**Background**

House builders and pest-control firms must look under ground floors, where a person can hardly crawl. A specialist maker wants a small tracked inspection robot, steered by radio from outside, to sell through dealers. Dealers will train the users and do the repairs, so wearing parts must be reachable with ordinary hand tools.

**Goals**

- Travel at 0.2 m/s or more and climb a 150 mm step.
- Work for one hour on a charge.
- Turn the inspection camera at least 130° to each side, and from 15° down to 70° up, with its own light.
- Give the driver a second, separate view of the way ahead.
- Let a user change a battery on site with one hand tool.
- Weigh no more than 11.5 kg, so that one person can lower it.

**Constraints**

- About 100 robots a year.
- It is lowered level through a 600 x 600 mm floor hatch, with room for a hand at each end.
- It drives through foundation openings 500 mm wide and 300 mm high.
- It carries the maker's block zoom camera: 50 mm wide, 57 mm high, 87 mm long, 230 g.
- It connects to the user's laptop by 802.11g wireless LAN.
- Backing gently into a joist puts 55 N on whatever stands highest. The camera's housing must take 50 N from above.
- The ground is dry soil or concrete with rubble. Dust and drips must stay out of the electrics; wading and washing down are not required.
- A stop button on the outside cuts all motion, and releasing it must not start anything.
- The works cost should stay near 4,000 euros, including tooling spread over three years.

# The design

**A step taller than the tracks**

The 600 mm hatch sets the length. With 50 mm for a hand at each end I have 500 mm. The 300 mm opening sets the height, yet the driver wants to look over the machine. And the step is 150 mm.

A rigid track would need its front wheel's axle near the step's edge, so a nose some 170 mm high. It would stand in front of the camera, almost as high as the lens at 180 mm. I choose low tracks, 99 mm over the tread and 250 mm between axles, with swinging flippers at both ends: 76 mm long in front, 129 mm at the rear. With the front pair raised 27° and the rear pair 12° down, the robot is 495 mm long. With all of them level it is 503 mm.

My tally of masses is 6.7 kg for the hull with drives and batteries, 1.4 for the wheels, 2.9 for the flippers and 1.5 for turret, camera pod and mast: about 12.5 kg, more than the 11.5 kg asked. I size the drives for its 122 N.

**Tracks**

Each side has a 30 W planetary gearmotor of 1.5 N m and 110 rpm, and a toothed belt from 16 to 36 teeth. That gives 3.2 N m at the wheel. At the belt's pitch radius of 46 mm it is 69 N a side, 139 N together, so the tracks can pull with about the robot's own weight if they grip. The speed is 290°/s, or 0.23 m/s.

The driven hubs and the idlers each run in two 6804 bearings behind a lip seal. The outer bearing lies under the middle of the main wheel. Four steel sleeves on a 17 mm radius drive the acetal wheels; at the 7.5 N m peak each takes 110 N, and no plastic is clamped. The same hub turns the flipper's large wheel, so one motor runs all the belts of a side. Only the driven hub slides, 1.6 mm in its side plate, to tension the main belt.

With the power cut, the robot would creep down a slope. So each track motor has a spring-applied brake at its rear end, which only the drive supply holds open. No slope can pull with more than the robot's weight, 61 N a side. That is 2.8 N m at the wheel and 1.25 N m at the gearhead. The brake holds 2 N m there, or 196 N for both sides, and stays below the 3.3 N m that the gearhead sees at the peak. It takes 6 W, and the controller opens it only to drive. It is 28 mm long and just 5.5 mm are free behind the motor, so each skirt has a round bulge over it. That makes the robot 337 mm wide.

**Flippers in pairs**

Four independent flippers would need four motors and four reducers. I join left and right by a 12 mm cross shaft and need two. The price is that a pair can't twist to suit uneven ground. The flippers carry no wires.

Lifting half the weight at the rear tip asks 61 N x 0.129 m = 7.9 N m. The motor gives 1 N m; a 36 to 1 worm at about 0.4 efficiency makes it 14 N m, 20 at the peak. A spur train would be more efficient but would need a brake. This worm's lead angle is 4.9°, so it holds by itself while friction stays above 0.08. Shaking can undo that; if a test shows creep, the flipper motors need brakes.

A locked worm can break if the robot drops on a flipper, so the bronze wheel sits in a clutch that slips at 21 N m. At that torque:

- the tooth force is 21 / 0.0271 = 775 N, against thrust bearings rated 4 kN;
- the shaft carries about 87 MPa in shear at its 4 mm cross hole, where tempered 420 stainless yields near 290; fatigue there has to be worked out;
- the cross pin sees 1.75 kN on each of two planes, and is good for 11.2 kN over both.

The flipper belts are only 20 mm wide. Each front tip therefore also carries a ribbed rubber roller, 56 mm long, ahead of the main track. A polyethylene shoe behind the belt's runs keeps a step's edge off the plates.

**Where the batteries go**

The hull is 84 mm wide inside. Two packs laid end to end would take 172 x 71 x 47 mm of it, just where the worm drives lie. I put one pack inside each track loop, on a bent aluminium tray next to the track motor. It slides out sideways once the skirt is pulled off by hand and one screw and its bar are removed.

Each pack has four lithium-ion cells and a protection board made for use in series. The two weigh 0.7 kg. Nickel-metal hydride packs of the same energy would weigh 1.6 and bring the robot to 13.3 kg. The packs are changed and charged as a pair, with a 33.6 V lithium-ion charger that comes with the robot.

The packs in series hold 28.8 V x 4.2 Ah = 121 Wh. Both track motors at full rating take 60 W, their brakes 12 W and the electronics about 18 W, which leaves an hour and twenty minutes.

**Looking round, and looking ahead**

The zoom camera sits in a pod that tilts in a cradle and pans on a hollow spindle. Endless pan would need a slip ring. With 150° each way a plain fourteen-core trunk can pass the spindle's 13 mm bore and loop round the tilt axis.

Both axes use the same 16 mm gearmotor of 0.3 N m. Pan gears it 17 to 66 for 1 N m, and tilt 17 to 51 for 0.8 N m. A 0.8 kg pod with its centre 40 mm off the axis asks 0.31 N m in tilt, and less in pan on a slope. Two 6804 bearings carry the pan axis and two 6801 the tilt. Each pinion slips at 0.55 N m, so a knock can't load the gearhead beyond that, and Hall sensors behind the clutches keep the true angle.

The driving camera needs height. A fixed post would not pass the opening, and a motor for it costs money and wiring. I use a sprung mast with rollers: 320 mm high when upright, and as low as 230 when a lintel pushes it back.

**Making a hundred a year**

Hull plates and flipper plates are laser-cut aluminium, hubs and shafts are turned, and trays and brackets are bent. Wheels are turned from acetal and their teeth milled. Nose, tail, skirts, cradle, pod and mast are sintered in PA12 and painted, with walls of mostly 2.5 mm and no tools to pay for.

The deck with its rear cover is the exception. At 272 x 288 mm it is too much printed volume to buy a hundred times a year, so it pays for an aluminium mould. That asks for 1° of draft and one slide, for the lamp recess.

The two sides share one drive train, turned half round, and one tray serves in four places. These choices, with the paired flippers and the single injection mould, are what the 4,000 euros decide.

**Building and servicing it**

Each side plate is built with its hubs and track drive. The flipper shafts go through, and the belly plate joins the sides. Worm drives and top plate follow, then nose and tail, trays, main wheels and belts, flippers, electronics, deck, pod and mast. Batteries and skirts come last.

For later work, once a flipper's cover is off, a long key reaches the driven housings' screws through the flipper plates and wheels. The tip axles are eccentrics that tension the flipper belts. A lid over the main board has twelve screws.

**Check against the brief**

- Speed 0.2 m/s: met, 0.23 by calculation.
- Step of 150 mm: to be tested. Fully raised, the front tip's axle is 112 mm up, below the edge, so the belts must first climb the face by grip. If they slip, the front flippers must be longer.
- One hour: met on paper, 1.3 h with both tracks at full rating and their brakes held open. A full run must show that the 31 Wh to spare cover flippers and worn cells.
- Camera angles and light: met, 150° each way, 20° down and 80° up, with an LED lamp beside the lens that turns with it.
- Driving view: met with the mast upright, but the pod hides the ground straight ahead for about the first metre. Missed under a low lintel, where the folded mast's camera looks up. A second small camera, fixed in the nose and switched in as the mast folds, must take over there; its place and lead have to be worked out.
- Battery with one tool: met, a 2 mm hexagon key for one screw.
- Wearing parts: keys and circlip pliers free the outer belts. For the drive belts and clutch linings, inside the hull, that isn't shown; it needs a trial strip-down.
- 11.5 kg: missed, 12.5 kg by the tally. Hull plates and flippers must lose 1 kg and whatever the nose camera, handles and flipper stops add; their strength then needs working out again.
- Hatch: it fits with the mast upright and the front flippers raised, 495 x 337 mm, which leaves 52 mm at each end; the bulges over the brakes add only to the width. With all flippers level it is 48 mm. My 50 mm for a hand is a guess, and handles must still be drawn and tried.
- Opening: met going forwards with the pod level, since only the mast is then taller than 300 mm and the lintel folds it. It folds only backward, so the robot must turn round to come out again. Without room for that it is trapped; unless the maker, not yet asked, agrees, the mast must fold both ways.
- Zoom camera and wireless LAN: met, the pod holds the 50 x 57 x 87 mm block and the access point is 802.11g.
- 55 N on the mast: 5.9 N m on a stop pin at 17 mm gives 350 N, shared by two walls at about 9 MPa. To be tested. Full track thrust is well above 55 N, so the driver must back up gently.
- 50 N on the pod: 2.5 N m exceeds the 1.65 N m at which tilt slips, so the pod sinks to its stop. To be tested there.
- Dust and drips: foam and lip seals, to be tested. The battery bays have only close skirts, the pod's slot only brushes; leaks there call for gaskets on the bays and a sliding shield over the slot.
- Stop button: met by calculation for the tracks, on a slope too. It drops the drive relay, and the track motors' brakes shut and hold 196 N against the robot's 122 N. The relay holds itself in and stays out until a new start command. The flippers rely on their worms' friction, still untested.
- Cost: not costed. Parts, labour and the mould's share over 300 robots must be priced before release.

Other weak spots stay open: the flippers have no hard stops and rely on sensors and current limits, so stops must be added to the hull. The lowest screw heads clear the ground by only 9 mm, so on rubble the flippers must lift the belly. If that fails on trial, the hull must sit higher.

I haven't yet drawn the nose camera, the handles, the flipper stops or the lighter hull plates and flippers into the model that follows. All of these hold up its release.

design.py (build123d, millimetres) builds the pieces and their assembly, and ends with product, the parts list, where each made piece names the folder of its shop programs. Part 1 of 6:

FILE: design.py
"""Tracked underfloor inspection robot: two main tracks, two pairs of flippers, a pan-tilt camera pod and a folding mast.

The robot faces -x. Pieces on an axle are built along z, which counts outward from the robot's centre plane.
The drive train of the right side is that of the left, turned half round the upright centre line.
"""

import functools
import math
from collections import namedtuple

from build123d import *


# A turned shape along z: steps of (diameter, up to z) from start; grooves are (diameter, from z, to z).
Round = namedtuple("Round", "start outside inside grooves edge", defaults=((), (), 0.4))
# Holes that enter at points and run along a direction. kind: "clear", "tap" or "ream"; sink: a countersink's diameter.
Holes = namedtuple("Holes", "points along d depth kind sink blind", defaults=("clear", 0, False))

PITCH = {2: 0.4, 3: 0.5, 4: 0.7, 5: 0.8}  # metric coarse threads
CLEAR = {2: 2.4, 3: 3.4, 4: 4.5}
SINK = {3: 6.8, 4: 9.0}  # for ISO 10642 heads
CAP_HEAD = {2: 3.8, 3: 5.5, 4: 7}  # ISO 4762
UP, DOWN, AHEAD, BACK, LEFT, RIGHT = (0, 0, 1), (0, 0, -1), (-1, 0, 0), (1, 0, 0), (0, -1, 0), (0, 1, 0)
PAIR = (-1, 1)
STAND, HANG = (Align.CENTER, Align.CENTER, Align.MIN), (Align.CENTER, Align.CENTER, Align.MAX)


def polar(r, angle, centre=(0, 0)):
    return centre[0] + r * math.cos(math.radians(angle)), centre[1] + r * math.sin(math.radians(angle))


def circle_of(r, count, first=0):
    return [polar(r, first + 360 * k / count) for k in range(count)]


def at(points, z):
    return [(x, y, z) for x, y in points]


def pitch_radius(teeth, pitch):
    return teeth * pitch / (2 * math.pi)


def centres(belt_teeth, large, small, pitch):
    """Distance between two pulleys that a belt of so many teeth fits."""
    r1, r2 = pitch_radius(large, pitch), pitch_radius(small, pitch)
    c = belt_teeth * pitch / 4
    for _ in range(30):
        a = math.asin((r1 - r2) / c)
        c = (belt_teeth * pitch - math.pi * (r1 + r2) - 2 * a * (r1 - r2)) / (2 * math.cos(a))
    return c


# ---- Belts: double-sided T10 for the tracks, HTD 5M from the motors
# land: inside the pitch line; back: outside it; tooth: its outline across the belt; groove: mouth, depth, flank angle, corner radius
Belt = namedtuple("Belt", "pitch land back tooth groove")
T10 = Belt(10, 0.93, 1.07, [(1.75, -3.43), (2.9, -0.2), (2.9, 0.4), (1.75, 3.57)], (6.6, 3.2, 20, 2.05))
HTD5 = Belt(5, 0.57, 1.17, [(0.5, -2.5), (1.1, -2.1), (1.4, -1.4), (1.5, 0)], (3.4, 2.3, 5, 1.3))
WHEEL_TEETH, TIP_TEETH = 29, 10
HUB_PULLEY_TEETH, MOTOR_PULLEY_TEETH = 36, 16
MAIN_BELT_TEETH, FRONT_BELT_TEETH, REAR_BELT_TEETH, DRIVE_BELT_TEETH = 79, 36, 46, 59
MAIN_BELT_Y, FLIPPER_BELT_Y, DRIVE_BELT_Y = (58.5, 113.5), (120, 140), (5, 14)
WHEEL_D = 2 * (pitch_radius(WHEEL_TEETH, T10.pitch) - T10.land)
TIP_D = 2 * (pitch_radius(TIP_TEETH, T10.pitch) - T10.land)
HUB_PULLEY_D = 2 * (pitch_radius(HUB_PULLEY_TEETH, HTD5.pitch) - HTD5.land)
MOTOR_PULLEY_D = 2 * (pitch_radius(MOTOR_PULLEY_TEETH, HTD5.pitch) - HTD5.land)

# ---- Axes
AXLE_X = centres(MAIN_BELT_TEETH, WHEEL_TEETH, WHEEL_TEETH, T10.pitch) / 2  # 125
AXLE_Z = pitch_radius(WHEEL_TEETH, T10.pitch) + T10.tooth[-1][1]  # the ribs stand on the floor
FRONT_ARM = centres(FRONT_BELT_TEETH, WHEEL_TEETH, TIP_TEETH, T10.pitch)  # 76
REAR_ARM = centres(REAR_BELT_TEETH, WHEEL_TEETH, TIP_TEETH, T10.pitch)  # 129
FRONT_RISE, REAR_DROP = 27, 12
AXLE_SLIDE = 1.6  # a track's driven hub is clamped in a slot, to tension the belt, and stands in the middle of it; its idler is fixed
TIP_THROW = 1  # a tip axle is an eccentric, turned through the upper half of its throw to tension the belt; it stands at the top
PAN_X = -62
TILT_X, TILT_Z = -67, 180
MAST_X, MAST_Z, MAST_LEAN = 239, 180, 11
PAN_RANGE, TILT_RANGE, MAST_FOLD = (-150, 150), (-20, 80), 80
FRONT_RANGE, REAR_RANGE = (-130, 28), (-28, 98)

# ---- Bearings and seals: bore, outside, width; the inner ring's shoulder and the outer ring's
B6804, B6801, B6800 = (20, 32, 7, 23.8, 28.2), (12, 21, 5, 14.8, 18.2), (10, 19, 5, 12.9, 16.1)
SEAT_6804, SEAT_6801 = (size[1] - 0.01 for size in (B6804, B6801))  # N7 seats of the outer rings
SLIDE_SEAT_6801, TIGHT_JOURNAL_6801 = B6801[1] + 0.02, B6801[0] + 0.01  # where the outer ring slides in, the journal is m5
ACETAL_SEAT_6800 = B6800[1] - 0.06
F8_16, F12_21 = (8, 16, 5), (12, 21, 5)  # thrust ball bearings: bore, outside, height
# Journals without a fit of their own are k5, and are drawn at the bore of their bearing
SEAL = (22, 35, 7)
CLINCH = {3: (4.2, 6.3, 1.5), 4: (5.4, 7.9, 2)}  # self-clinching nuts: hole, body, height
CLINCH_HOLE, STUD = CLINCH[3][0], (3, 8)
DOWEL_PLAY = 0.03  # a dowel is pressed into one piece, and slides in the other
EDGE_BREAK = 0.3  # on laser-cut edges that a hand meets

# ---- Hull
HULL_Y, PLATE_T = 48, 6
HULL_IN = HULL_Y - PLATE_T
FLOOR_Z, ROOF_Z, TOP_T, BELLY_T = 13, 103, 3, 1.5
TOP_Z = ROOF_Z + TOP_T
WALL = 2.5  # of all covers
BROW_X, BROW_R, CHIN_X, CHIN_R, END_Z = 104, 56, 123, 37, 50  # the two arcs of each end of a side plate
BELLY_X = 108
BELLY_SEAL, BELLY_LIP = (9, 2 * HULL_IN, 3), 2  # lips of nose and tail squeeze a foam strip to this height on each end of the belly
POCKETS, POCKET_DEPTH, POCKET_R = [(41, 47, 76, 38), (-18, 88, 172, 14), (-82, 49, 24, 52)], 4.2, 6.5  # centre and size
CABLE_HOLE, CABLE_HOLE_D = (-9.5, 59.5), 19  # the plugs pass it before its split grommet goes in
BAY_PACK_CORES, BAY_TRACK_LEAD = [(-2, 4), (2, 4)], (-3.5, -2.5)  # their ways through the grommet
BELLY_SCREWS = [(x, s * (HULL_Y - PLATE_T / 2)) for x in (-96, -32, 32, 96) for s in PAIR]
END_SCREW_X = 115
TOP_SCREWS = [(x, s * (HULL_Y - PLATE_T / 2)) for x in (-88, -30, 30, 88) for s in PAIR]
TOP_DOWELS = [(x, s * (HULL_Y - PLATE_T / 2)) for x in (-72, 72) for s in PAIR]
TOP_DOWEL_SLOT = (5, 3 + DOWEL_PLAY)  # a side plate's front dowel stands in a hole of the top plate, its rear one in this slot
NOSE_SCREWS, TAIL_SCREWS = [(-94, s * 30) for s in PAIR], [(155, s * 28) for s in PAIR]
NOSE_TONGUE = 3  # as thick as its inserts, so that it passes over the worm frame
STRIP_Y, STRIP_W, STRIP_T, STRIP_SUNK, STRIP_ARC = 26, 13, 3, 1.2, (127, 181)

# ---- Top plate, deck and rear cover
DECK_Y, DECK_FRONT, DECK_Z, SEAM_Z, DECK_EDGE = 144, -102, TOP_Z + WALL, 94, 4
HUMP_FRONT, HUMP_REAR, HUMP_Z, HUMP_R, HUMP_BROW, HUMP_COVE = 65, 170, 184, 42, 8, 12
LIP_Y, ARCH_R = 124, 53
DECK_DRAFT, SLIDE_DRAFT = 1, 0.6
COLLAR_R, COLLAR_TOP = 31, 112.2
BAND_Z, BAND_H, BAND_Y, BAND_T, LENS_END, LENS_CORNER = 138, 32, 122, 1.5, 107, 8
SEAM = 0.4  # between covers, lenses and their seats
HATCH_X, HATCH_Y, HATCH_Z, HATCH_LEDGE = 80, 138, 150, 3  # the service opening over the main board, the lamps and the radio
HATCH_SCREWS, HATCH_EAR = [(x, s * 131) for x in (87, 120) for s in PAIR], 10
HATCH_CLEAR = 3.6  # ISO 273 coarse, for the scatter of the long printed lid
SEAM_SCREW_Y, SEAM_SCREW_SLOPE = (-96, -32, 32, 96), 22  # a row along each long seam; the rear row stands square on the lid's shoulder
SEAM_SCREWS = [(HATCH_SCREWS[0][0], y) for y in SEAM_SCREW_Y]
GASKET_T, GASKET_SEAT = 2, 1.4  # foam tape on the ledge, squeezed by 30 % in a rebate as the lid seats on its ears
COVER_SEAL, COVER_SEAL_X = (5, 5, 1.25), 63  # width, thickness and squeeze of the foam between top plate and rear cover
PILOT = (-52, 147)
BAND_STRIP, BAND_SCREW_Z, BAND_SCREW_PITCH = (6, 1.5), 125, 42  # the strip along the band's foot
BAND_SCREWS = [(s * (k + 0.5) * BAND_SCREW_PITCH, BAND_SCREW_Z) for k in range(3) for s in PAIR]
TOP_WIDE_X, TONGUE_X, TONGUE_Y = 48, 213, 43
TOP_WINDOWS = [(45, 0, 74, 76), (128, 0, 40, 76)]  # centre and size; the cables come up behind the rear cover's face
DECK_SCREWS = [(x, s * 34) for x in (-84, -22) for s in PAIR]  # under the cradle
LUG_SCREWS, LUG_END, LUG_T = [(176, s * 26) for s in PAIR], 181, 3
PANEL_Z = 131
PANEL_X = HUMP_REAR - (PANEL_Z - SEAM_Z) * math.tan(math.radians(DECK_DRAFT))
PANEL = {"switch": (-120, 16), "fuse": (-92, 12), "socket": (92, 12)}  # y and thread
PANEL_DEPTHS = {"switch": 26, "fuse": 32, "socket": 16, "stop": 28}
BUTTON_Y, BUTTON_SLOPE, BUTTON_THREAD, BUTTON_HEAD = 118, 35, 16, (29, 20)  # the stop button stands on the lid's shoulder, far from the belts
BUTTON_SEAT = (24, 3.5, 0.8)  # diameter, thickness, and how far it is sunk
MAST_CABLE_Y, MAST_LEAD = 18, 3
MAST_CABLE_HOLE = (MAST_CABLE_Y, PANEL_Z, 10)  # the lead's plug passes it

# ---- Side bays inside the main tracks
SKIRT_X, SKIRT_R, SKIRT_IN, SKIRT_CORNER = 69, 56, 118, 8
TRAY_X, TRAY_T, TRAY_W, TRAY_H, TRAY_LIP, TRAY_LIP_X = 65.5, 1.5, 93.2, 36.4, 15.5, 59
TRAY_SCREW_X, TRAY_SCREW_H = (-45, 0, 45), 10
RAIL_W, RAIL_T, RAIL_Y, RAIL_RAMP, RAIL_SUNK = 38, 6, 86, 30, 1.5
RAIL_SCREWS = [(x, RAIL_Y + s * 12) for x in (-48, 48) for s in PAIR]
GUIDE_SCREWS = [(-19, RAIL_Y + s * 12) for s in PAIR]
# Four sprung catches hold a skirt in slots of the trays: about 40 N push it on, 80 N pull it off
CATCH_X, CATCH_Y, CATCH_W, CATCH_SLIT, CATCH_SLOT = 35, 123, 12, 0.8, (13, 4)
CATCH_BARB, CATCH_LEAD_IN, CATCH_BACK = 0.8, 25, 45
BATTERY, BATTERY_X, BATTERY_END = (71, 86, 47), 28, 138  # four 21700 cells beside their protection board
BATTERY_Y, BATTERY_PAD = BATTERY_END - BATTERY[1] / 2, (40, 20, 6)  # a foam pad, squeezed by a third, presses it against its bar
# The bar across a pack's end has its tongue in the tray's wall and its screw in the guide's flange; the skirt only covers it
BAR_X, BAR_Z, BAR_W, BAR_T, BAR_TONGUE, BAR_SCREW_X = (-23.5, TRAY_X + 0.5), 22, 20, 1.5, 10, -17.5
BAR_SLOT = (BAR_T + 0.3, BAR_TONGUE + 0.4)
BATTERY_MAT = (62, 82, 3)  # lifts it over the nuts in the tray
BATTERY_FLOOR = TRAY_T + BATTERY_MAT[2]
PLUG_Y, PLUG_NOSE, PLUG_GRIP = 128, (14, 8, 5), (16, 12, 11)  # on top of a pack, just behind the skirt
GUIDE_FOOT, GUIDE_LIP, GUIDE_Y = -24, 10, (67, BATTERY_END - 2 * TRAY_T)  # it runs out to its flange

# ---- Axles
SHAFT_D, SHAFT_FIT, SHAFT_END = 12, 11.96, 144.9
KEY_W, KEY_SEAT, KEY_ROOF = 4, 3.5, 7.8  # DIN 6885 key 4 x 4: its floor and the keyway's roof, from the axis
KEY_Y, KEY_LONG = 134, 10
CROSS_PIN_Y, CROSS_PIN = 32.25, (4, 24)  # with it driven out, the shaft draws out of its clutch and frees the drive belt
INNER_BEARING_Y, OUTER_BEARING_Y, SEAL_Y = 46, 85, 93
HOUSING_FLANGE = (56, 58)
HOUSING = Round(HULL_IN, [(37.94, HULL_Y), HOUSING_FLANGE, (38, 100.5)], [(SEAT_6804, 53), (30, OUTER_BEARING_Y), (SEAT_6804, SEAL_Y), (35, 100.5)])
HOUSING_BORE, HOUSING_SCREW_R, ACCESS_D = 38, 23.5, 6  # a long key reaches the housing's screws through holes in arm plate and wheels
HOUSING_SCREWS = circle_of(HOUSING_SCREW_R, 4, 45)
BEARING_SPACER = Round(INNER_BEARING_Y + B6804[2], [(23.5, 67), (29, 71), (23.5, OUTER_BEARING_Y)], [(20.2, OUTER_BEARING_Y)], edge=0.3)  # backs the outer bearing as the hub is pressed in
HUB_STEPS = [(20, 92), (22, 102), (42, 110), (19.95, 127)]
HUB_GROOVE, HUB_RELIEF, PULLEY_GROOVE = (19, INNER_BEARING_Y - 1.3, INNER_BEARING_Y), (19.7, 54, 84), (19, 28, 29.3)
# A flipper shaft runs in both bushes of a fixed idler hub, and in only the outer bush of the drive hub opposite, so it follows that hub along its slot
DRIVE_HUB = Round(3, [(19.96, 42), *HUB_STEPS], [(14, 127)], [PULLEY_GROOVE, HUB_GROOVE, HUB_RELIEF])
IDLER_HUB = Round(43, HUB_STEPS, [(14, 127)], [HUB_GROOVE, HUB_RELIEF])
HUB_KEY, HUB_KEY_Y, HUB_KEY_SEAT, HUB_KEY_ROOF = (14, 5, 3), 20, 8.1, 11.2  # DIN 6885-3 low key: its floor and the keyway's roof, from the axis
WHEEL_SCREWS, WHEEL_SLEEVE = circle_of(17, 4, 45), (6, 14, 4.3)  # the screws clamp steel sleeves to the hub, and these drive both wheels
WHEEL_JOINT = 115
MAIN_WHEEL = Round(57, [(WHEEL_D, WHEEL_JOINT)], [(78, 110), (20, WHEEL_JOINT)], [(83, 71, 102)])
WHEEL_WINDOWS, WHEEL_WINDOW, WHEEL_ACCESS = circle_of(28, 8, 22.5), 14, circle_of(HOUSING_SCREW_R, 4, 22.5)
FLIPPER_WHEEL = Round(WHEEL_JOINT, [(64, 121), (WHEEL_D, 139)], [(20, 124), (58, 125), (78, 139)])
GUIDE_R, GUIDE_TIP_R = 46, 16  # round the wheels, guide rings and inner plates reach over the belts' teeth and stay under their backs
GUIDE_RING = Round(48.2, [(62, 53.5), (2 * GUIDE_R, 56.6)], [(HOUSING_FLANGE[0] + 0.2, 56.6)])
ARM_BUSH = Round(48.2, [(66, 53.3), (61.6, 56.6)], [(HOUSING_FLANGE[0] + 0.2, 56.6)])
ARM_HUB = Round(128.2, [(26, 136), (42, 141), (23.96, 144.5)], [(SHAFT_D, 142), (20.5, 144.5)])
ARM_HUB_SCREWS = circle_of(17.5, 4, 45)
SHAFT_GROOVE = (11.5, 142, 143.1)

# ---- Flippers
ARM_T, OUTER_T, ARM_R, ARM_TIP_R = 3, 4, 45, 15
HOLDER_Y, ROLLER_ARM_Y, MID_PLATE_Y, OUTER_PLATE_Y, COVER_Y = 50.5, 53.5, 116, 141, 145
ARM_PILOT, MID_BORE, ROLLER_ARM_BORE, CORE_HOLE = 24, 65, 62, 25
ARM_WINDOW = ((86, 0), 15, (108, 0), 10)
FRONT_SPACERS, REAR_SPACERS = [(57, s * 14) for s in PAIR], [(66, s * 14) for s in PAIR]
HOLDER_SCREWS, HOLDER_START, ROLLER_ARM_END = [(a, s * 6.5) for a in (46, 60) for s in PAIR], 40.5, 65
COVER_T, COVER_R, COVER_TIP_R, COVER_STEP, COVER_COVE, COVER_EDGE, COVER_SEAT = 5, 40, 12, -1, 2.2, 2, (8, 2)
COVER_SLEEVE = (6, COVER_T - COVER_SEAT[1], 4.3)  # the screws clamp the plates through these, not through the plastic
TIP_SCREW, TIP_SEAT = (11.8, 1), (12.2, 3)  # the flange of an ISO 7380-2 M5 head, and its seat in the cover
TIP_SLEEVE = (10, COVER_T - TIP_SEAT[1], 5.3)
SPIGOT_HOLE, SPIGOT_D, SPIGOT_END, SPIGOT_SLOT, AXLE_HOLE = 7.5, 7.47, 144.6, (1.5, 1), 4.3  # a screwdriver in the slot turns the axle
TIP_BEARING_Y = (121, 132)
TIP_END = TIP_BEARING_Y[1] + B6800[2]
TIP_WHEEL, ROLLER_CORE = (Round(start, [*body, (TIP_D, TIP_END)], [(ACETAL_SEAT_6800, start + B6800[2]), (14, TIP_BEARING_Y[1]), (ACETAL_SEAT_6800, TIP_END)], neck)
                          for start, body, neck in ((TIP_BEARING_Y[0], [], []), (58, [(24, TIP_BEARING_Y[0])], [(20, 114.5, TIP_BEARING_Y[0])])))
AXLE_STEPS = [(B6800[0], TIP_END), (12, TIP_END + 0.5), (24, OUTER_PLATE_Y), (SPIGOT_HOLE + 2 * TIP_THROW + 0.5, SPIGOT_END)]  # the spigot is milled from the last
TIP_AXLE, ROLLER_AXLE = (Round(start, AXLE_STEPS, grooves=[(9.8, wheel.inside[0][1] + 0.5, TIP_BEARING_Y[1] - 0.5)])
                         for start, wheel in ((MID_PLATE_Y + ARM_T, TIP_WHEEL), (ROLLER_ARM_Y, ROLLER_CORE)))
SPACER = Round(MID_PLATE_Y + ARM_T, [(8, OUTER_PLATE_Y)])
# A shoe on the spacers backs both runs of a flipper's belt, so that a step's edge meets the belt and not the plates
SHOE_Y, SHOE_T, SHOE_HOLE, SHOE_WINDOW = SPACER.start + 0.2, 21.6, 8.1, ((89, 0), 28)
SHOE_GAP, SHOE_ROOM, SHOE_HORN = 0.3, 1, 1.5  # to the belt's teeth, to the wheels, and the radius of its ends
SLEEVE_Y, SLEEVE_BORE, SLEEVE_ROOT, SLEEVE_R, SLEEVE_RIBS, SLEEVE_RIB = (58, 114), 23.4, 17.5, 20.7, 13, (2.6, 5)

# ---- Track drive
MOTOR_X = centres(DRIVE_BELT_TEETH, HUB_PULLEY_TEETH, MOTOR_PULLEY_TEETH, HTD5.pitch) - AXLE_X
Motor = namedtuple("Motor", "d gearhead can encoder boss boss_h shaft reach flat screws thread deep key brake", defaults=(None, 0))
MOTOR_KEY, MOTOR_KEY_TOP, MOTOR_KEY_ROOF = (2, 14), 4.8, 5  # DIN 6885 key 2 x 2: its top and the keyway's roof, from the axis
TRACK_MOTOR = Motor(36, 40, 57, 12, 22, 2.5, 8, 20, 0, (*circle_of(14, 4, 45),), 3, 7, MOTOR_KEY, 28)
FLIPPER_MOTOR = Motor(36, 33, 57, 0, 22, 2.5, 8, 18, 0, (*circle_of(14, 4),), 3, 7, (MOTOR_KEY[0], 12))
CAMERA_MOTOR = Motor(16, 21, 26, 9, 7, 1, 3, 12, 10, (*circle_of(6.5, 2, 90),), 2, 3)
MOUNT_SIDE, MOUNT_Y, MOTOR_FACE_Y, MOUNT_POCKET = 44, 18, 27, 37
MOUNT_SCREWS, MOUNT_SLIDE = [(a * 15.5, b * 17.5) for a in PAIR for b in PAIR], 3
# The skirt's bulge leaves 2 mm round the track motor's brake, wherever the mount's slots put it
BULGE_R = 0.45 * TRACK_MOTOR.d + MOUNT_SLIDE / 2 + 2 + WALL
BULGE_END = MOTOR_FACE_Y + TRACK_MOTOR.gearhead + TRACK_MOTOR.can + TRACK_MOTOR.encoder + TRACK_MOTOR.brake + 2 + WALL
# The pulley's bearing is pressed onto it first, and floats in the mount; the gearhead and the set screw locate both
PULLEY_BEARING_Y, MOUNT_LEAD_IN = 19, 0.3
PULLEY_END = PULLEY_BEARING_Y + B6801[2]
MOTOR_PULLEY = Round(4, [(MOTOR_PULLEY_D, 14.5), (28, 16), (14, PULLEY_BEARING_Y), (TIGHT_JOURNAL_6801, PULLEY_END)], [(8, PULLEY_END)], edge=0.3)
HUB_PULLEY = Round(1, [(60, 4.5), (HUB_PULLEY_D, 15.5), (34, PULLEY_GROOVE[1])], [(46, 12), (20, PULLEY_GROOVE[1])], edge=0.3)
MOTOR_PULLEY_SCREW, HUB_PULLEY_SCREW = 10, 22  # set screws on the keys

# ---- Flipper drive: worm stage with a slip clutch
# A throated wheel touches the greased worm along lines: 260 MPa on its flanks at the rated 14 N m, 310 as the clutch slips
WORM_MODULE, WORM_TEETH, WORM_PD, WORM_BACKLASH = 1.5, 36, 17.5, 0.2
WORM_CROWNING = 4  # the wheel's gaps curve this much wider than the worm, so that the teeth's ends stay free
WORM_ANGLE = math.degrees(math.asin(WORM_MODULE / WORM_PD))  # 4.9 degrees: it locks itself
WORM_LEAD = math.pi * WORM_MODULE / math.cos(math.radians(WORM_ANGLE))
WORM_WHEEL_PD = WORM_TEETH * WORM_LEAD / math.pi
WORM_CENTRES, WORM_TILT, WORM_Y = (WORM_PD + WORM_WHEEL_PD) / 2, 23, 20
WORM_THREAD, WORM_BORE_END, WORM_KEYWAY_END = 10, 14, 18  # the worm slides on the motor's key, so no thrust reaches the gearhead
# A thrust bearing lies at each shoulder. The stack slides into the frame and ends at a circlip; the shim under that is picked to leave the play
WORM_SHOULDERS, SHIM, WORM_PLAY = (-11, 20), (20.9, 0.5, 15), 0.05
TAIL_BUSH, WORM_BEARING = (10, 6, 8), WORM_SHOULDERS[1] + F12_21[2] + SHIM[1]
WORM_END = WORM_BEARING + B6801[2]
WORM_NECKS, WORM_BEVEL = (13, 13.5), 2  # both ends of the thread are bevelled down to their necks, so that it ends in no feather edge
WORM = Round(-22, [(7.97, WORM_SHOULDERS[0]), (WORM_NECKS[0], -WORM_THREAD), (WORM_PD + 2 * WORM_MODULE, WORM_THREAD), (16.5, WORM_SHOULDERS[1]), (TIGHT_JOURNAL_6801, WORM_END)],
             grooves=[(WORM_NECKS[1], WORM_THREAD, 15)], edge=0.3)
WORM_CLIP, WORM_CLIP_T, WORM_GROOVE = WORM_END + SHIM[1] + WORM_PLAY, 1, (22, 1.1)  # DIN 472 21 x 1
FRAME_TAIL, FRAME_WINDOW, FRAME_FACE, FRAME_LEAD_IN = WORM.start, (-14.5, WORM_BEARING - SHIM[1]), 36, 0.3
FRAME_SIDE, FRAME_SPINE, FRAME_BACK = -18, 14, HULL_IN - WORM_Y
FRAME_LOW, FRAME_HIGH, FRAME_TAIL_SIDE, FRAME_CORNER, FRAME_CHAMFER = 9, 17, -11, 4.5, 10
FRAME_SCREWS, FRAME_DOWELS = [(-18, s * 5.5) for s in PAIR] + [(29.5, s * 11.5) for s in PAIR], [(-5, 0), (16, 0)]
WORM_WHEEL = Round(14, [(57.4, 26)], [(21, 26)], edge=0.2)
CLUTCH_D, CLUTCH_BORE, CLUTCH_BOSS, CLUTCH_FLAT = 42, 21.5, 26, 8.5
CLUTCH_HUB = Round(1, [(20, 11), (20.94, 27), (CLUTCH_D, 30), (CLUTCH_BOSS, 35), (19.96, 40)], [(SHAFT_D, 40)])
LINING_T, PRESSURE_T, NUT_T = 1, 3, 6
PRESSURE_Y, CLUTCH_TRAVEL = WORM_WHEEL.start - LINING_T - PRESSURE_T, 0.9  # the flats run on past the plate, so that it follows the linings as they wear
CLUTCH_FLAT_END = PRESSURE_Y + PRESSURE_T + CLUTCH_TRAVEL
DISC_SPRING, SPRING_H, SLIP_TORQUE = (40, 20.4, 2.25), 2.5, 21
MAGNET, READER, READER_SCREWS, READER_SEAT = (20, 28, 35, 5), (22, 13, 7), [(s * 7, -23) for s in PAIR], 4.5

# ---- Pan and tilt
PINION_TEETH, PAN_TEETH, TILT_TEETH, GEAR_MODULE, GEAR_BACKLASH = 17, 66, 51, 1, 0.08
PAN_MOTOR_ANGLE, TILT_MOTOR_ANGLE = -11, 35
PAN_MOTOR = polar((PINION_TEETH + PAN_TEETH) / 2, PAN_MOTOR_ANGLE, (PAN_X, 0))
TILT_MOTOR = polar((PINION_TEETH + TILT_TEETH) / 2, TILT_MOTOR_ANGLE)
PAN_BEARING_Z = (94.5, 102.5)
PAN_HOUSING = Round(94.5, [(40, 99), (56, ROOF_Z), (39.9, 109.5)], [(SEAT_6804, 101.5), (29, 102.5), (SEAT_6804, 109.5)], edge=0.3)
PAN_HOLE, PAN_SCREWS, PAN_STOP_R = 40.3, circle_of(24, 4, 45), 24
CRADLE_Z, FLANGE_TOP, NECK_D, NECK_TOP = 110.2, 113.2, 28, 128
NECK_PILOT, TRUNK_WAY = 16, 13  # the trunk's two small plugs pass spindle, bush and yoke arm one after the other
SPINDLE = Round(83, [(19.97, 94.5), (20, 109.5), (23, CRADLE_Z), (60, FLANGE_TOP), (NECK_D, NECK_TOP), (NECK_PILOT - 0.04, NECK_TOP + 2)], [(TRUNK_WAY, NECK_TOP + 2)], edge=0.3)
TRUNK_SEAL, TRUNK_SEAL_Z = (TRUNK_WAY + 1.2, 8), 111  # a split rubber plug round the trunk, squeezed by 13 %, shuts the way from the pod into the hull
SPINDLE_FLAT, PAN_SHIM = (9.4, 88.5), (26, 1, 20.1)  # flats for the gear's set screws; a shim between the bearings' inner rings
CRADLE_SCREWS, NECK_SCREWS = circle_of(25, 4, 45), circle_of(10.75, 4, 45)
# Ring magnets (outside, height, bore) on the pan gear and the right yoke arm give the true angles, whatever the pinions slip
PAN_MAGNET, TILT_MAGNET = (60, 5, 53), (28, 5, 21.1)
PAN_READER_ANGLE, TILT_READER_ANGLE, PAN_STANDOFF, TILT_STANDOFF, STANDOFF_EDGE = 40, 125, 4, 8, 6.5
PAN_GEAR = Round(83, [(28, 89), (PAN_TEETH + 2, 93.5), (PAN_MAGNET[2] - 0.1, 94), (23, 94.5)], [(20, 94.5)], edge=0.2)
PAN_GEAR_SCREW = 86
# Each pinion slips on its hub at about 0.55 N m, just over what its motor gives, so a knock on the pod doesn't reach the gearhead
PINION = Round(8, [(PINION_TEETH + 2, 13.5)], [(8, 13.5)], edge=0.2)  # from the motor's face
PINION_HUB = Round(2.5, [(8.5, 7), (13, PINION.start), (7.96, 13), (6, 19.5)], [(3, 19.5)], edge=0.2)
PINION_SCREW, PINION_FLAT, PINION_WASHER = 4.75, 2.6, (13, 1.5, 6.3)
PINION_SPRING, PINION_SPRING_H = (12.5, 6.2, 0.5), 0.6  # squeezed from 0.85
PAN_MOTOR_Z, PAN_PLATE_T, PAN_POST = 81, 2, 16
YOKE_HALF, YOKE_TOP, YOKE_Y, YOKE_T, YOKE_R, YOKE_SHOULDER = 12, 134, 41, 5, 18, 18.5
YOKE_SCREW_X, YOKE_DOWEL_X, YOKE_EDGE, YOKE_CABLE = 4, 9, 4, (-37, TRUNK_WAY)
TILT_GEAR = Round(33.5, [(TILT_TEETH + 2, 38.5), (34, YOKE_Y)], [(17, 39.8), (21, YOKE_Y)], edge=0.2)
TILT_GEAR_SCREWS = circle_of(14, 3, 90)
CAMERA_Y, CHASSIS_T = 25, 2
TRUNNION = Round(25.2, [(7.9, 27), (30, 29.5), (14, 40), (12, 45)], edge=0.3)
TRUNNION_STUDS, TRUNNION_PILOT = circle_of(11.5, 3, 90), 8.2
CHASSIS_FLOOR, CHASSIS_X, CHASSIS_TOP, CHASSIS_LOBE, CHASSIS_HUB = -34, (-58, -26), 27, 12, 17
CHASSIS_SCREWS, CAMERA_SCREWS = [(x, s * 14) for x in (-50, -36) for s in PAIR], [(-52, 20), (-33, 20)]

# ---- Pod, about its tilt axis
POD_FRONT, POD_FRONT_R, POD_END_Y, POD_END_EDGE = -49, 38, 91, 8
POD_REAR, POD_REAR_R, POD_Y, POD_EDGE = 27, 36, 86, 4
DRUM_R, DRUM_Y = 62, 80
POD_SEAM = (0.8, 0.6)  # height and depth of the groove between the halves
DISC_D, DISC_T, DISC_EDGE = 56, 2, 1
CRADLE_X, CRADLE_R, CRADLE_TOP, CRADLE_EDGE = (-98, -11), 64, 141, 3
CRADLE_RIM, CRADLE_RECESS = 71, 1.5  # behind this arc the cradle's sides step back
HOOD_W, HOOD_END, HOOD_FOOT, HOOD_SCREWS = 42, 30, 131, [(s * 13, 136) for s in PAIR]  # covers the neck's slot in the pod's back
# Two strip brushes inside the drum meet under the neck's slot, and part only round the neck
BRUSH_ARC, BRUSH_BACK, BRISTLES = (-121.5, -2), (2.5, 3), (1.5, 30)  # the thickness and width of their backs and of their bristles
BEZEL_FACE, BEZEL_BACK, BEZEL_RIM, BEZEL_HALF, BEZEL_END, BEZEL_CORNER = -89, -78, -68, 23.5, -70, 10
SENSOR_Y, SENSOR_R, SENSOR_EYE, SENSOR_WINDOW = 46, 29.5, 42, 46
LAMP_Y, LAMP_LENS, LAMP_BOARD_X = -45, 34, -72
COLLIMATOR, COLLIMATOR_CUP, LAMP_LED_Y = (30.4, 13.6, 12.8), (11.4, 6), 4  # its mirror cone (top, foot, length), its cup over the LEDs, their place on the board
LENS_RING = Round(81, [(43.8, 89), (47, 93)], [(40.2, 83), (37, 93)], edge=0.8)  # counts forward from the tilt axis
WINDOW_T, CAMERA_WINDOW, BEZEL_PLAY = 2, 39.7, 0.6
STRAP_X, STRAP_PITCH, STRAP, STRAP_T, STRAP_SEAT = 46, 5, (18, 8), 2, 0.8
POD_POSTS, POD_POST_SEAT = [(-64, s * 80) for s in PAIR], -30.5  # two screws from below close the barrel
TRUNK_Z, TRUNK_CLIP_X = 24, -11
POD_BOARD, POD_BOARD_AT, POD_BOARD_SCREW = (44, 22), (-36, -68, -22), 18

# ---- Mast, about its hinge
MAST_Y, MAST_HALF, MAST_EDGE = 39, 25, 3
HEAD, HEAD_R, HEAD_Y, SHOULDER, SHOULDER_R = (-20, 106), 27, 46, (5, 88), 20
EYE_DROP, EYE_SEAT, EYE_PAD = 25, 25, 22  # the driving camera looks so far down from the mast's front
LID_X, LID_Z, LID_SCREWS = 8, 14, [(s * 30, z) for z in (26, 88) for s in PAIR]
PIN = Round(-40.5, [(8, 40.5)])
STOP_R, STOP_ANGLE = 17, -130
BRACKET_X, BRACKET_T, BRACKET_R = (183, TONGUE_X), 3, 10
BRACKET_SCREWS = [(x, s * 29) for x in (190, 206) for s in PAIR]
SPRING_WIRE, SPRING_R, SPRING_COILS, SPRING_PITCH, SPRING_LEGS, SPRING_PRELOAD = 1.8, 6.5, 10, 2.1, (19, 40), 70
SPRING_SPACER, SPRING_SPACER_Y = (12, 18, 8.2), 13.5
MAST_CABLE_X, MAST_CLIP_Z = -13, 50
ROLLER_HUB = Round(46.3, [(16, 47), (56, 49), (50, 66)], [(6.1, 56), (43.8, 66)], edge=0.3)
ROLLER_CAP = Round(61.5, [(43.6, 66), (51, 69)], [(38, 66)], [(41.3, 63, 65)], 0.8)
CAP_RING = (41, 1.5)  # squeezed by 17 %, this O-ring holds the cap in the hub
MAST_AXLE = Round(-58.5, [(6, 58.5)], grooves=[(5, -57, -56.2), (5, 56.2, 57)])
TYRE_Y, TYRE_BORE, TYRE_D, TYRE_EDGE = (49, 66), 49, 63, 4
TYRE_RIB = 0.5  # radius of the bead round its middle
EYE_RING = Round(EYE_SEAT, [(17, EYE_SEAT + 3)], [(12, EYE_SEAT + 3)], edge=0.3)

# ---- Electrics
BOARD_T, BOARD_CORNER = 1.6, 2
MAIN_BOARD, MAIN_BOARD_AT = (76, 150), (124, 0, 113)
MAIN_BOARD_HOLES = [(x, y) for x in (-22, 33) for y in (-70, 0, 70)]
# Sockets: JST family, poles, the middle of their pads on the board, and how they are turned. Only leads with one pin-out share a plug
PLUG_PITCH = {"VH": 3.96, "VH wide": 7.92, "NV": 5, "ZH": 1.5}  # the wide one has three ways and no middle pin
Socket = namedtuple("Socket", "family poles x y turn")
MAIN_SOCKETS = {
    "left pack": Socket("VH", 2, -31.5, -58, 90), "right pack": Socket("VH", 2, -31.5, -47.8, 90),
    "fuse": Socket("NV", 2, -18, -58, 0), "switch": Socket("VH wide", 2, -5, -58, 0), "charge": Socket("XH", 3, -3, -69.5, 0),
    "left track": Socket("PHD", 10, -33, -33, 90), "rear flippers": Socket("XH", 2, -33, -18.5, 90), "rear angle": Socket("PH", 3, -33, -9, 90),
    "pan": Socket("PH", 5, -33, 4, 90), "pan angle": Socket("PH", 3, -26, 10, 90), "pod": Socket("PHD", 14, -33, 21.5, 90), "front angle": Socket("PH", 3, -33, 36, 90),
    "front flippers": Socket("XH", 2, -33, 45.5, 90), "right track": Socket("PHD", 10, -33, 59.5, 90),
    "left lamp": Socket("PH", 2, 8, -70, 0), "right lamp": Socket("PH", 2, -8, 70, 0), "pilot": Socket("ZH", 2, 33, -10, 90),
    "access point": Socket("PH", 4, 20, -70, 0), "video": Socket("XH", 4, 20, 70, 0), "mast": Socket("ZH", 3, 33, 26, 90), "stop": Socket("XA", 2, 33, 58, 90),
}
POD_SOCKETS = {"trunk": Socket("PHD", 8, -6, 0, 0), "trunk branch": Socket("ZH", 6, 6, 0, 0),
               "camera": Socket("PH", 6, 8, 7, 0), "tilt": Socket("PH", 5, -8, 7, 0),
               "tilt angle": Socket("PH", 3, 8.5, -7, 0), "sensor": Socket("PH", 3, -1.5, -7, 0), "lamp": Socket("PH", 2, -10.5, -7, 0)}
LAMP_SOCKET = Socket("GH", 2, 0, -7.5, 0)
LAMP_BOARD, LAMP_BOARD_SCREW = (36, 22), 14
LAMP_AT, LAMP_FOOT, LAMP_T, LAMP_HALF = (88, 121), 16, 2, 19
BOX, BOX_AT, BOX_EAR = (46, 48, 14), (140, 105.5), 27.5  # access point and video encoder
RISER_X, LOFT_Z = 74, 94  # the leads run under the top plate at this height, and rise through its window here
POWER_CORE, PILOT_CORE = 2.5, 1  # single AWG 16 cores carry the packs' current
TRACK_LEAD, FLIPPER_LEAD, ANGLE_LEAD, PAN_LEAD, TRUNK_LEAD = 4.5, 1.6, 2.5, 3, 5  # a track's lead has two cores of 0.34 mm2 and six thin ones
PACK_LANES, TRACK_LANES, FLIPPER_LANES, ANGLE_LANES, PAN_LANE, TRUNK_LANE = (-36, -32, -28, -24), (-12, 29.5), (-17, -20.5, 17, 21), (2, 35, 7.5), 13, -5
COMB, COMB_X = (18, 86, 3), 69  # grips the leads where they rise


# ---- Shapes that several pieces share

def contour(start, steps, edge, side):
    """Radius and z along the outside (side 1) or the bore (-1) of a turned piece, with its corners chamfered."""
    points, z0 = [], start
    for k, (d, z1) in enumerate(steps):
        r = d / 2
        for z, way, other in ((z0, 1, k - 1), (z1, -1, k + 1)):
            rise = side * (r - steps[other][0] / 2) if 0 <= other < len(steps) else math.inf
            c = min(edge, 0.4 * rise, 0.4 * (z1 - z0)) if rise > 0.3 else 0
            points += [(r - side * c, z), (r, z + way * c)][::way] if c else [(r, z)]
        z0 = z1
    return points


def span_of(shape, step):
    """Where a step of a turned shape's outside begins and ends."""
    return shape.outside[step - 1][1] if step else shape.start, shape.outside[step][1]


def section(shape):
    """Half of a turned piece's section."""
    outside = contour(shape.start, shape.outside, shape.edge, 1)
    inside = contour(shape.start, shape.inside, shape.edge, -1)
    floor, top = shape.inside[-1][1] if inside else shape.start, outside[-1][1]
    if floor < top:  # solid, or with a blind bore
        inside = inside[:-2] + [(d / 2, floor) for d, _ in shape.inside[-1:]] + [(0, floor), (0, top)]
    with BuildSketch(Plane.XZ) as sketch:
        Polygon(*outside, *inside[::-1], align=None)
        for d, z0, z1 in shape.grooves:
            with Locations((d / 2, z0)):
                Rectangle(20, z1 - z0, align=Align.MIN, mode=Mode.SUBTRACT)
    return sketch.sketch


def mouths(holes):
    """Where each hole enters, with z pointing out of the metal."""
    return [Plane(p, z_dir=-Vector(holes.along)).location for p in holes.points]


def drill(*groups):
    """Cuts groups of holes from the part being built."""
    for holes in groups:
        with Locations(*mouths(holes)):
            Cylinder(holes.d / 2, holes.depth, align=HANG, mode=Mode.SUBTRACT)
            if holes.blind and holes.kind == "tap":
                Cylinder((holes.d - PITCH[holes.d]) / 2, holes.depth + 3 * PITCH[holes.d], align=HANG, mode=Mode.SUBTRACT)
            if holes.sink:
                Cone(holes.d / 2, holes.sink / 2, (holes.sink - holes.d) / 2, align=HANG, mode=Mode.SUBTRACT)


def tapped(points, along, d, depth, blind=False):
    return Holes(points, along, d, depth, "tap", 0, blind)


def plain(points, along, d, depth, sunk=False):
    """Clearance holes for screws of size d."""
    return Holes(points, along, CLEAR[d], depth, "clear", SINK[d] if sunk else 0)


def inserts(points, along, depth=5.5):
    """Holes for M3 heat-set inserts."""
    return Holes(points, along, 4, depth)


def keyhole(d):
    """Grips a lead of the diameter d, which is pressed in from +x."""
    with BuildSketch() as sketch:
        Circle(d / 2 - 0.1)
        Rectangle(8, 0.7 * d, align=(Align.MIN, Align.CENTER))
    return sketch.sketch


def teardrop(a, ra, b, rb):
    """The outline of a belt drawn round two circles."""
    heading = math.degrees(math.atan2(b[1] - a[1], b[0] - a[0]))
    spread = math.degrees(math.acos((ra - rb) / math.dist(a, b)))
    a1, a2, b1, b2 = (polar(r, heading + s * spread, c) for c, r in ((a, ra), (b, rb)) for s in (1, -1))
    with BuildSketch() as sketch:
        with BuildLine():
            ThreePointArc(a1, polar(ra, heading + 180, a), a2)
            Line(a2, b2)
            ThreePointArc(b2, polar(rb, heading, b), b1)
            Line(b1, a1)
        make_face()
    return sketch.sketch


def corners(sketch, *points):
    return [min(sketch.vertices(), key=lambda v: math.dist((v.X, v.Y), p)) for p in points]


def upright(y):
    """A plane for side views (x, z) at y; it extrudes toward -y."""
    return Plane.XZ.offset(-y)


def across(x):
    """A plane for views (y, z) at x; it extrudes toward +x."""
    return Plane.YZ.offset(x)


def grooves(belt, teeth, d, z):
    """The tooth gaps of a pulley; one lies on +y."""
    mouth, depth, flank, corner = belt.groove
    slope = math.tan(math.radians(flank))
    with BuildSketch() as gap:
        Polygon((0.5, mouth / 2 + 0.5 * slope), (-depth, mouth / 2 - depth * slope), (-depth, depth * slope - mouth / 2), (0.5, -mouth / 2 - 0.5 * slope), align=None)
        fillet(gap.vertices().group_by(Axis.X)[0], corner)
    with BuildSketch(Plane.XY.offset(z)) as ring:
        with PolarLocations(d / 2, teeth, 90):
            add(gap.sketch)
    return ring.sketch


def tooth_gap(teeth, module, backlash):
    """One gap of an involute gear of 20 degrees, on +x."""
    pitch = module * teeth / 2
    base, root, tip = pitch * math.cos(math.radians(20)), pitch - 1.25 * module, pitch + module + 0.3

    def involute(r):
        a = math.acos(min(base / r, 1))
        return math.tan(a) - a

    def flank(r, side):
        return polar(r, side * math.degrees((math.pi * module / 2 + backlash) / (2 * pitch) + involute(r) - involute(pitch)))

    foot = max(base, root + 0.3 * module)
    with BuildSketch() as gap:
        with BuildLine():
            for side in PAIR:
                ThreePointArc(flank(foot, side), flank((foot + tip) / 2, side), flank(tip, side))
                Line(flank(foot, side), (root, 0.7 * flank(foot, side)[1]))
            Line((root, 0.7 * flank(foot, 1)[1]), (root, 0.7 * flank(foot, -1)[1]))
            Line(flank(tip, 1), flank(tip, -1))
        make_face()
    return gap.sketch


def keyway(z, width=KEY_W, roof=KEY_ROOF):
    with BuildSketch(Plane.XY.offset(z)) as sketch:
        Rectangle(roof, width, align=(Align.MIN, Align.CENTER))
    return sketch.sketch


def folded(plane, thickness, *line):
    """The section of a bent sheet along its middle line; every inside radius is one thickness."""
    with BuildSketch(plane) as sketch:
        with BuildLine():
            FilletPolyline(*line, radius=1.5 * thickness)
        trace(line_width=thickness)
    return sketch.sketch


def turned(shape, *holes):
    with BuildPart() as part:
        revolve(section(shape), Axis.Z)
        drill(*holes)
    return part.part


def flatted_disc(d, thickness, bore, flats):
    """A washer that two flats of its shaft drive."""
    with BuildPart() as part:
        with BuildSketch():
            Circle(d / 2)
            with BuildSketch(mode=Mode.SUBTRACT):
                Circle(bore / 2)
                Rectangle(flats, d, mode=Mode.INTERSECT)
        extrude(amount=thickness)
    return part.part


def disc(d, thickness, bore=0):
    with BuildPart() as part:
        with BuildSketch():
            Circle(d / 2)
            if bore:
                Circle(bore / 2, mode=Mode.SUBTRACT)
        extrude(amount=thickness)
    return part.part


# ---- Hull

def on_worm(u, w):
    """A point of the worm frame on the side plate: u along the worm, w away from the axle."""
    return polar(u, 180 + WORM_TILT, polar(WORM_CENTRES + w, 90 + WORM_TILT, (AXLE_X, AXLE_Z)))


def shifted(points, centre):
    return [(x + centre[0], y + centre[1]) for x, y in points]


def reader_screws(angle, axis=(0, 0), shift=0):
    """The screws of an angle sensor that lies in this direction from its magnet's axis."""
    return [polar(u, angle + 90, polar(-w - shift, angle, axis)) for u, w in READER_SCREWS]


def hull_outline(grow, top):
    """The side view of the hull, grow outside the side plate's edge and cut off at the height top."""
    with BuildSketch() as sketch:
        with BuildLine():
            for s in PAIR:
                ends = (s * CHIN_X, FLOOR_Z - grow), (s * (CHIN_X + CHIN_R + grow), END_Z), (s * BROW_X, END_Z + BROW_R + grow)
                RadiusArc(ends[0], ends[1], -s * (CHIN_R + grow))
                RadiusArc(ends[1], ends[2], -s * (BROW_R + grow))
                Line((0, ends[0][1]), ends[0])
                Line((0, ends[2][1]), ends[2])
        make_face()
        Rectangle(400, top, align=(Align.CENTER, Align.MIN), mode=Mode.INTERSECT)
    return sketch.sketch


AXLES = [(s * AXLE_X, AXLE_Z) for s in PAIR]
TRAY_SCREWS = [(x, AXLE_Z + s * (AXLE_Z - FLOOR_Z - TRAY_SCREW_H)) for s in PAIR for x in TRAY_SCREW_X]
AXLE_TURNS = (0, WORM_TILT)  # the driven housing's slots lie along the belt; the idler's screws clear the worm frame
SIDE_HOUSING_TAPS = tapped(at([p for axle, turn in zip(AXLES, AXLE_TURNS) for p in shifted(circle_of(HOUSING_SCREW_R, 4, turn + 45), axle)], HULL_IN), UP, 4, PLATE_T)
SIDE_FRAME_HOLES = plain(at([on_worm(*p) for p in FRAME_SCREWS], HULL_Y), DOWN, 4, PLATE_T, True)
SIDE_DOWEL_HOLES = Holes(at([on_worm(*p) for p in FRAME_DOWELS], HULL_IN), UP, 4, PLATE_T, "ream")
SIDE_TAPS = tapped(at(TRAY_SCREWS + reader_screws(WORM_TILT - 90, AXLES[1]), HULL_IN), UP, 3, PLATE_T)
SIDE_EDGE_HOLES = [
    tapped([(x, FLOOR_Z, y) for x, y in BELLY_SCREWS if y > 0] + [(s * END_SCREW_X, FLOOR_Z, HULL_Y - PLATE_T / 2) for s in PAIR], RIGHT, 3, 7, True),
    tapped([(x, ROOF_Z, y) for x, y in TOP_SCREWS if y > 0], LEFT, 3, 6, True),
    Holes([(x, ROOF_Z, y) for x, y in TOP_DOWELS if y > 0], LEFT, 3, 6, "ream", 0, True),
]


def axle_seats(width):
    """A slot for the driven hub's housing, and a bore for the idler's."""
    with BuildSketch() as sketch:
        with Locations(AXLES[0]):
            SlotCenterToCenter(AXLE_SLIDE, width)
        with Locations(AXLES[1]):
            Circle(width / 2)
    return sketch.sketch


def side_plate_blank():
    """Its outline, with the openings for the track motor and the cables."""
    with BuildSketch() as sketch:
        add(hull_outline(0, ROOF_Z))
        with Locations((MOTOR_X, AXLE_Z)):
            SlotCenterToCenter(MOUNT_SLIDE, MOUNT_POCKET, mode=Mode.SUBTRACT)
        with Locations(CABLE_HOLE):
            Circle(CABLE_HOLE_D / 2, mode=Mode.SUBTRACT)
    return sketch.sketch


def make_side_plate():
    with BuildPart() as plate:
        extrude(Plane.XY.offset(HULL_IN) * side_plate_blank(), PLATE_T, UP)
        extrude(Plane.XY.offset(HULL_IN) * axle_seats(HOUSING_BORE), PLATE_T, UP, mode=Mode.SUBTRACT)
        drill(SIDE_HOUSING_TAPS, SIDE_FRAME_HOLES, SIDE_DOWEL_HOLES, SIDE_TAPS, *SIDE_EDGE_HOLES)
        with BuildSketch(Plane.XY.offset(HULL_IN)):  # slots, to tension the drive belt
            with Locations(*shifted(MOUNT_SCREWS, (MOTOR_X, AXLE_Z))):
                SlotCenterToCenter(MOUNT_SLIDE, CLEAR[3])
        extrude(amount=PLATE_T, mode=Mode.SUBTRACT)
        with BuildSketch(Plane.XY.offset(HULL_IN)):
            for x, y, length, height in POCKETS:
                with Locations((x, y)):
                    RectangleRounded(length, height, POCKET_R)
        extrude(amount=POCKET_DEPTH, mode=Mode.SUBTRACT)
    return plate.part


def make_belly_plate():
    with BuildPart() as plate:
        with BuildSketch():
            RectangleRounded(2 * BELLY_X - 1.2, 2 * HULL_Y + 3, 1)
        extrude(amount=BELLY_T)
        drill(plain(at(BELLY_SCREWS, 0), UP, 3, BELLY_T))
    return plate.part


def make_belly_seal():
    with BuildPart() as seal:
        Box(*BELLY_SEAL, align=STAND)
    return seal.part


def belly_lip(s):
    """The lip of the nose (s = -1) or the tail that rides up onto the belly's seal."""
    tip, root, under = BELLY_X - BELLY_SEAL[0] - 3, BELLY_X + WALL, FLOOR_Z + BELLY_LIP
    line = (BELLY_X, FLOOR_Z - 1), (root, FLOOR_Z - 1), (root, under + WALL), (tip, under + WALL), (tip, under + 1.3), (tip + 3, under), (BELLY_X, under)
    with BuildPart() as lip:
        with BuildSketch(Plane.XZ):
            Polygon(*[(s * x, z) for x, z in line][::s], align=None)
        extrude(amount=HULL_IN - SEAM, both=True)
    return lip.part

def lamp_place(s):
    """The foot of a lamp bracket's front face; its -y looks out through the corner of the rear cover."""
    return Location((LAMP_AT[0], s * LAMP_AT[1], TOP_Z), (0, 0, -90 - s * 45))


LAMP_FOOT_SCREWS = [(s * 11, LAMP_FOOT - 4.5) for s in PAIR]
PAN_POSTS = [polar(s * PAN_POST, PAN_MOTOR_ANGLE + 90, PAN_MOTOR) for s in PAIR]
BOX_SCREWS = [(BOX_AT[0], s * BOX_AT[1] + t * BOX_EAR) for s in PAIR for t in PAIR]
LAMP_SCREWS = [tuple((lamp_place(s) * Location(p)).position)[:2] for s in PAIR for p in LAMP_FOOT_SCREWS]
TOP_SUNK = plain(at(TOP_SCREWS + NOSE_SCREWS + TAIL_SCREWS + shifted(PAN_SCREWS, (PAN_X, 0)) + PAN_POSTS, TOP_T), DOWN, 3, TOP_T, True)
TOP_TAPS = tapped(at(DECK_SCREWS + LUG_SCREWS + BOX_SCREWS + LAMP_SCREWS, TOP_T), DOWN, 3, TOP_T)
TOP_NUTS = Holes(at(BRACKET_SCREWS, 0), UP, CLINCH[4][0], TOP_T)
TOP_STANDOFFS = Holes(at(shifted(MAIN_BOARD_HOLES, MAIN_BOARD_AT), TOP_T), DOWN, CLINCH_HOLE, TOP_T)
PAN_READER_SHIFT = (MAGNET[1] - PAN_MAGNET[0]) / 2  # the same air gap at a larger magnet
TOP_READER_HOLES = Holes(at(reader_screws(PAN_READER_ANGLE, (PAN_X, 0), PAN_READER_SHIFT), TOP_T), DOWN, CLINCH_HOLE, TOP_T)
TOP_DOWEL_HOLES = Holes(at(TOP_DOWELS[:2], TOP_T), DOWN, 3 + DOWEL_PLAY, TOP_T, "ream")
TOP_SLOTS = TOP_DOWELS[2:]


def top_plate_blank():
    front, rear, wide = DECK_FRONT + WALL + 0.5, HUMP_REAR - WALL - 0.5, DECK_Y - WALL - 1
    half = [(front, HULL_Y + 2), (TOP_WIDE_X, HULL_Y + 2), (TOP_WIDE_X, wide), (rear, wide), (rear, TONGUE_Y), (TONGUE_X, TONGUE_Y)]
    with BuildSketch() as sketch:
        Polygon(*[(x, -y) for x, y in half], *half[::-1], align=None)
        fillet(sketch.vertices(), 2)
        with Locations((PAN_X, 0)):
            Circle(PAN_HOLE / 2, mode=Mode.SUBTRACT)
        for x, y, length, width in TOP_WINDOWS:
            with Locations((x, y)):
                RectangleRounded(length, width, 4, mode=Mode.SUBTRACT)
    return sketch.sketch


def make_top_plate():
    with BuildPart() as plate:
        extrude(top_plate_blank(), TOP_T, UP)
        chamfer(plate.faces().sort_by(Axis.Z)[0].outer_wire().edges(), EDGE_BREAK)
        drill(TOP_SUNK, TOP_TAPS, TOP_NUTS, TOP_STANDOFFS, TOP_READER_HOLES, TOP_DOWEL_HOLES)
        with BuildSketch():
            with Locations(*TOP_SLOTS):
                SlotOverall(*TOP_DOWEL_SLOT)
        extrude(amount=TOP_T, mode=Mode.SUBTRACT)
    return plate.part


def end_screw_holes(s):
    return plain([(s * END_SCREW_X, t * (HULL_Y - PLATE_T / 2), FLOOR_Z - WALL) for t in PAIR], UP, 3, WALL)


def strip_sector(inner, outer, grow):
    with BuildSketch() as sketch:
        with BuildLine():
            CenterArc((0, 0), (inner + outer) / 2, STRIP_ARC[0] - grow, STRIP_ARC[1] - STRIP_ARC[0] + 2 * grow)
        trace(line_width=outer - inner)
    return sketch.sketch


def make_nose_strip():
    inner = BROW_R + WALL - STRIP_SUNK
    with BuildPart() as strip:
        extrude(strip_sector(inner, inner + STRIP_T, 0), STRIP_W / 2, both=True)
        radial = [e for e in strip.edges().filter_by(GeomType.LINE) if abs(e.length - STRIP_T) < 0.01]
        fillet(radial, STRIP_W / 2 - 1)
    return strip.part


def make_nose():
    wide, tongue = HULL_Y + 1.5, (DECK_FRONT - 4, NOSE_SCREWS[0][0] + 5)
    with BuildPart() as nose:
        extrude(Plane.XZ * hull_outline(WALL, 200), wide, both=True)
        fillet([e for f in nose.faces().filter_by(Axis.Y) for e in f.edges()], 1.5)
        with BuildSketch(Plane.XZ):
            Polygon((-200, 0), (-BELLY_X, 0), (-BELLY_X, END_Z), (DECK_FRONT - 0.2, END_Z), (DECK_FRONT - 0.2, 120), (-200, 120), align=None)
        extrude(amount=wide + 1, both=True, mode=Mode.INTERSECT)
        extrude(Plane.XZ * hull_outline(0, ROOF_Z), wide + 1, both=True, mode=Mode.SUBTRACT)
        with BuildSketch(Plane.XZ):  # tongue under the top plate
            Polygon((tongue[0], ROOF_Z + 1), (tongue[0], ROOF_Z - NOSE_TONGUE), (tongue[1], ROOF_Z - NOSE_TONGUE), (tongue[1], ROOF_Z), (DECK_FRONT - 1, ROOF_Z), (DECK_FRONT - 1, ROOF_Z + 1), align=None)
        extrude(amount=NOSE_SCREWS[1][1] + 6, both=True)
        with Locations((PAN_X, 0, ROOF_Z)):
            Cylinder(31, 20, mode=Mode.SUBTRACT)
        for s in PAIR:
            seat = Plane((-BROW_X, s * STRIP_Y, END_Z), x_dir=BACK, z_dir=LEFT) * strip_sector(BROW_R + WALL - STRIP_SUNK, BROW_R + 8, 0.3)
            extrude(seat, STRIP_W / 2 + 0.2, both=True, mode=Mode.SUBTRACT)
        add(belly_lip(-1))
        drill(end_screw_holes(-1), inserts(at(NOSE_SCREWS, ROOF_Z), DOWN))
    return nose.part
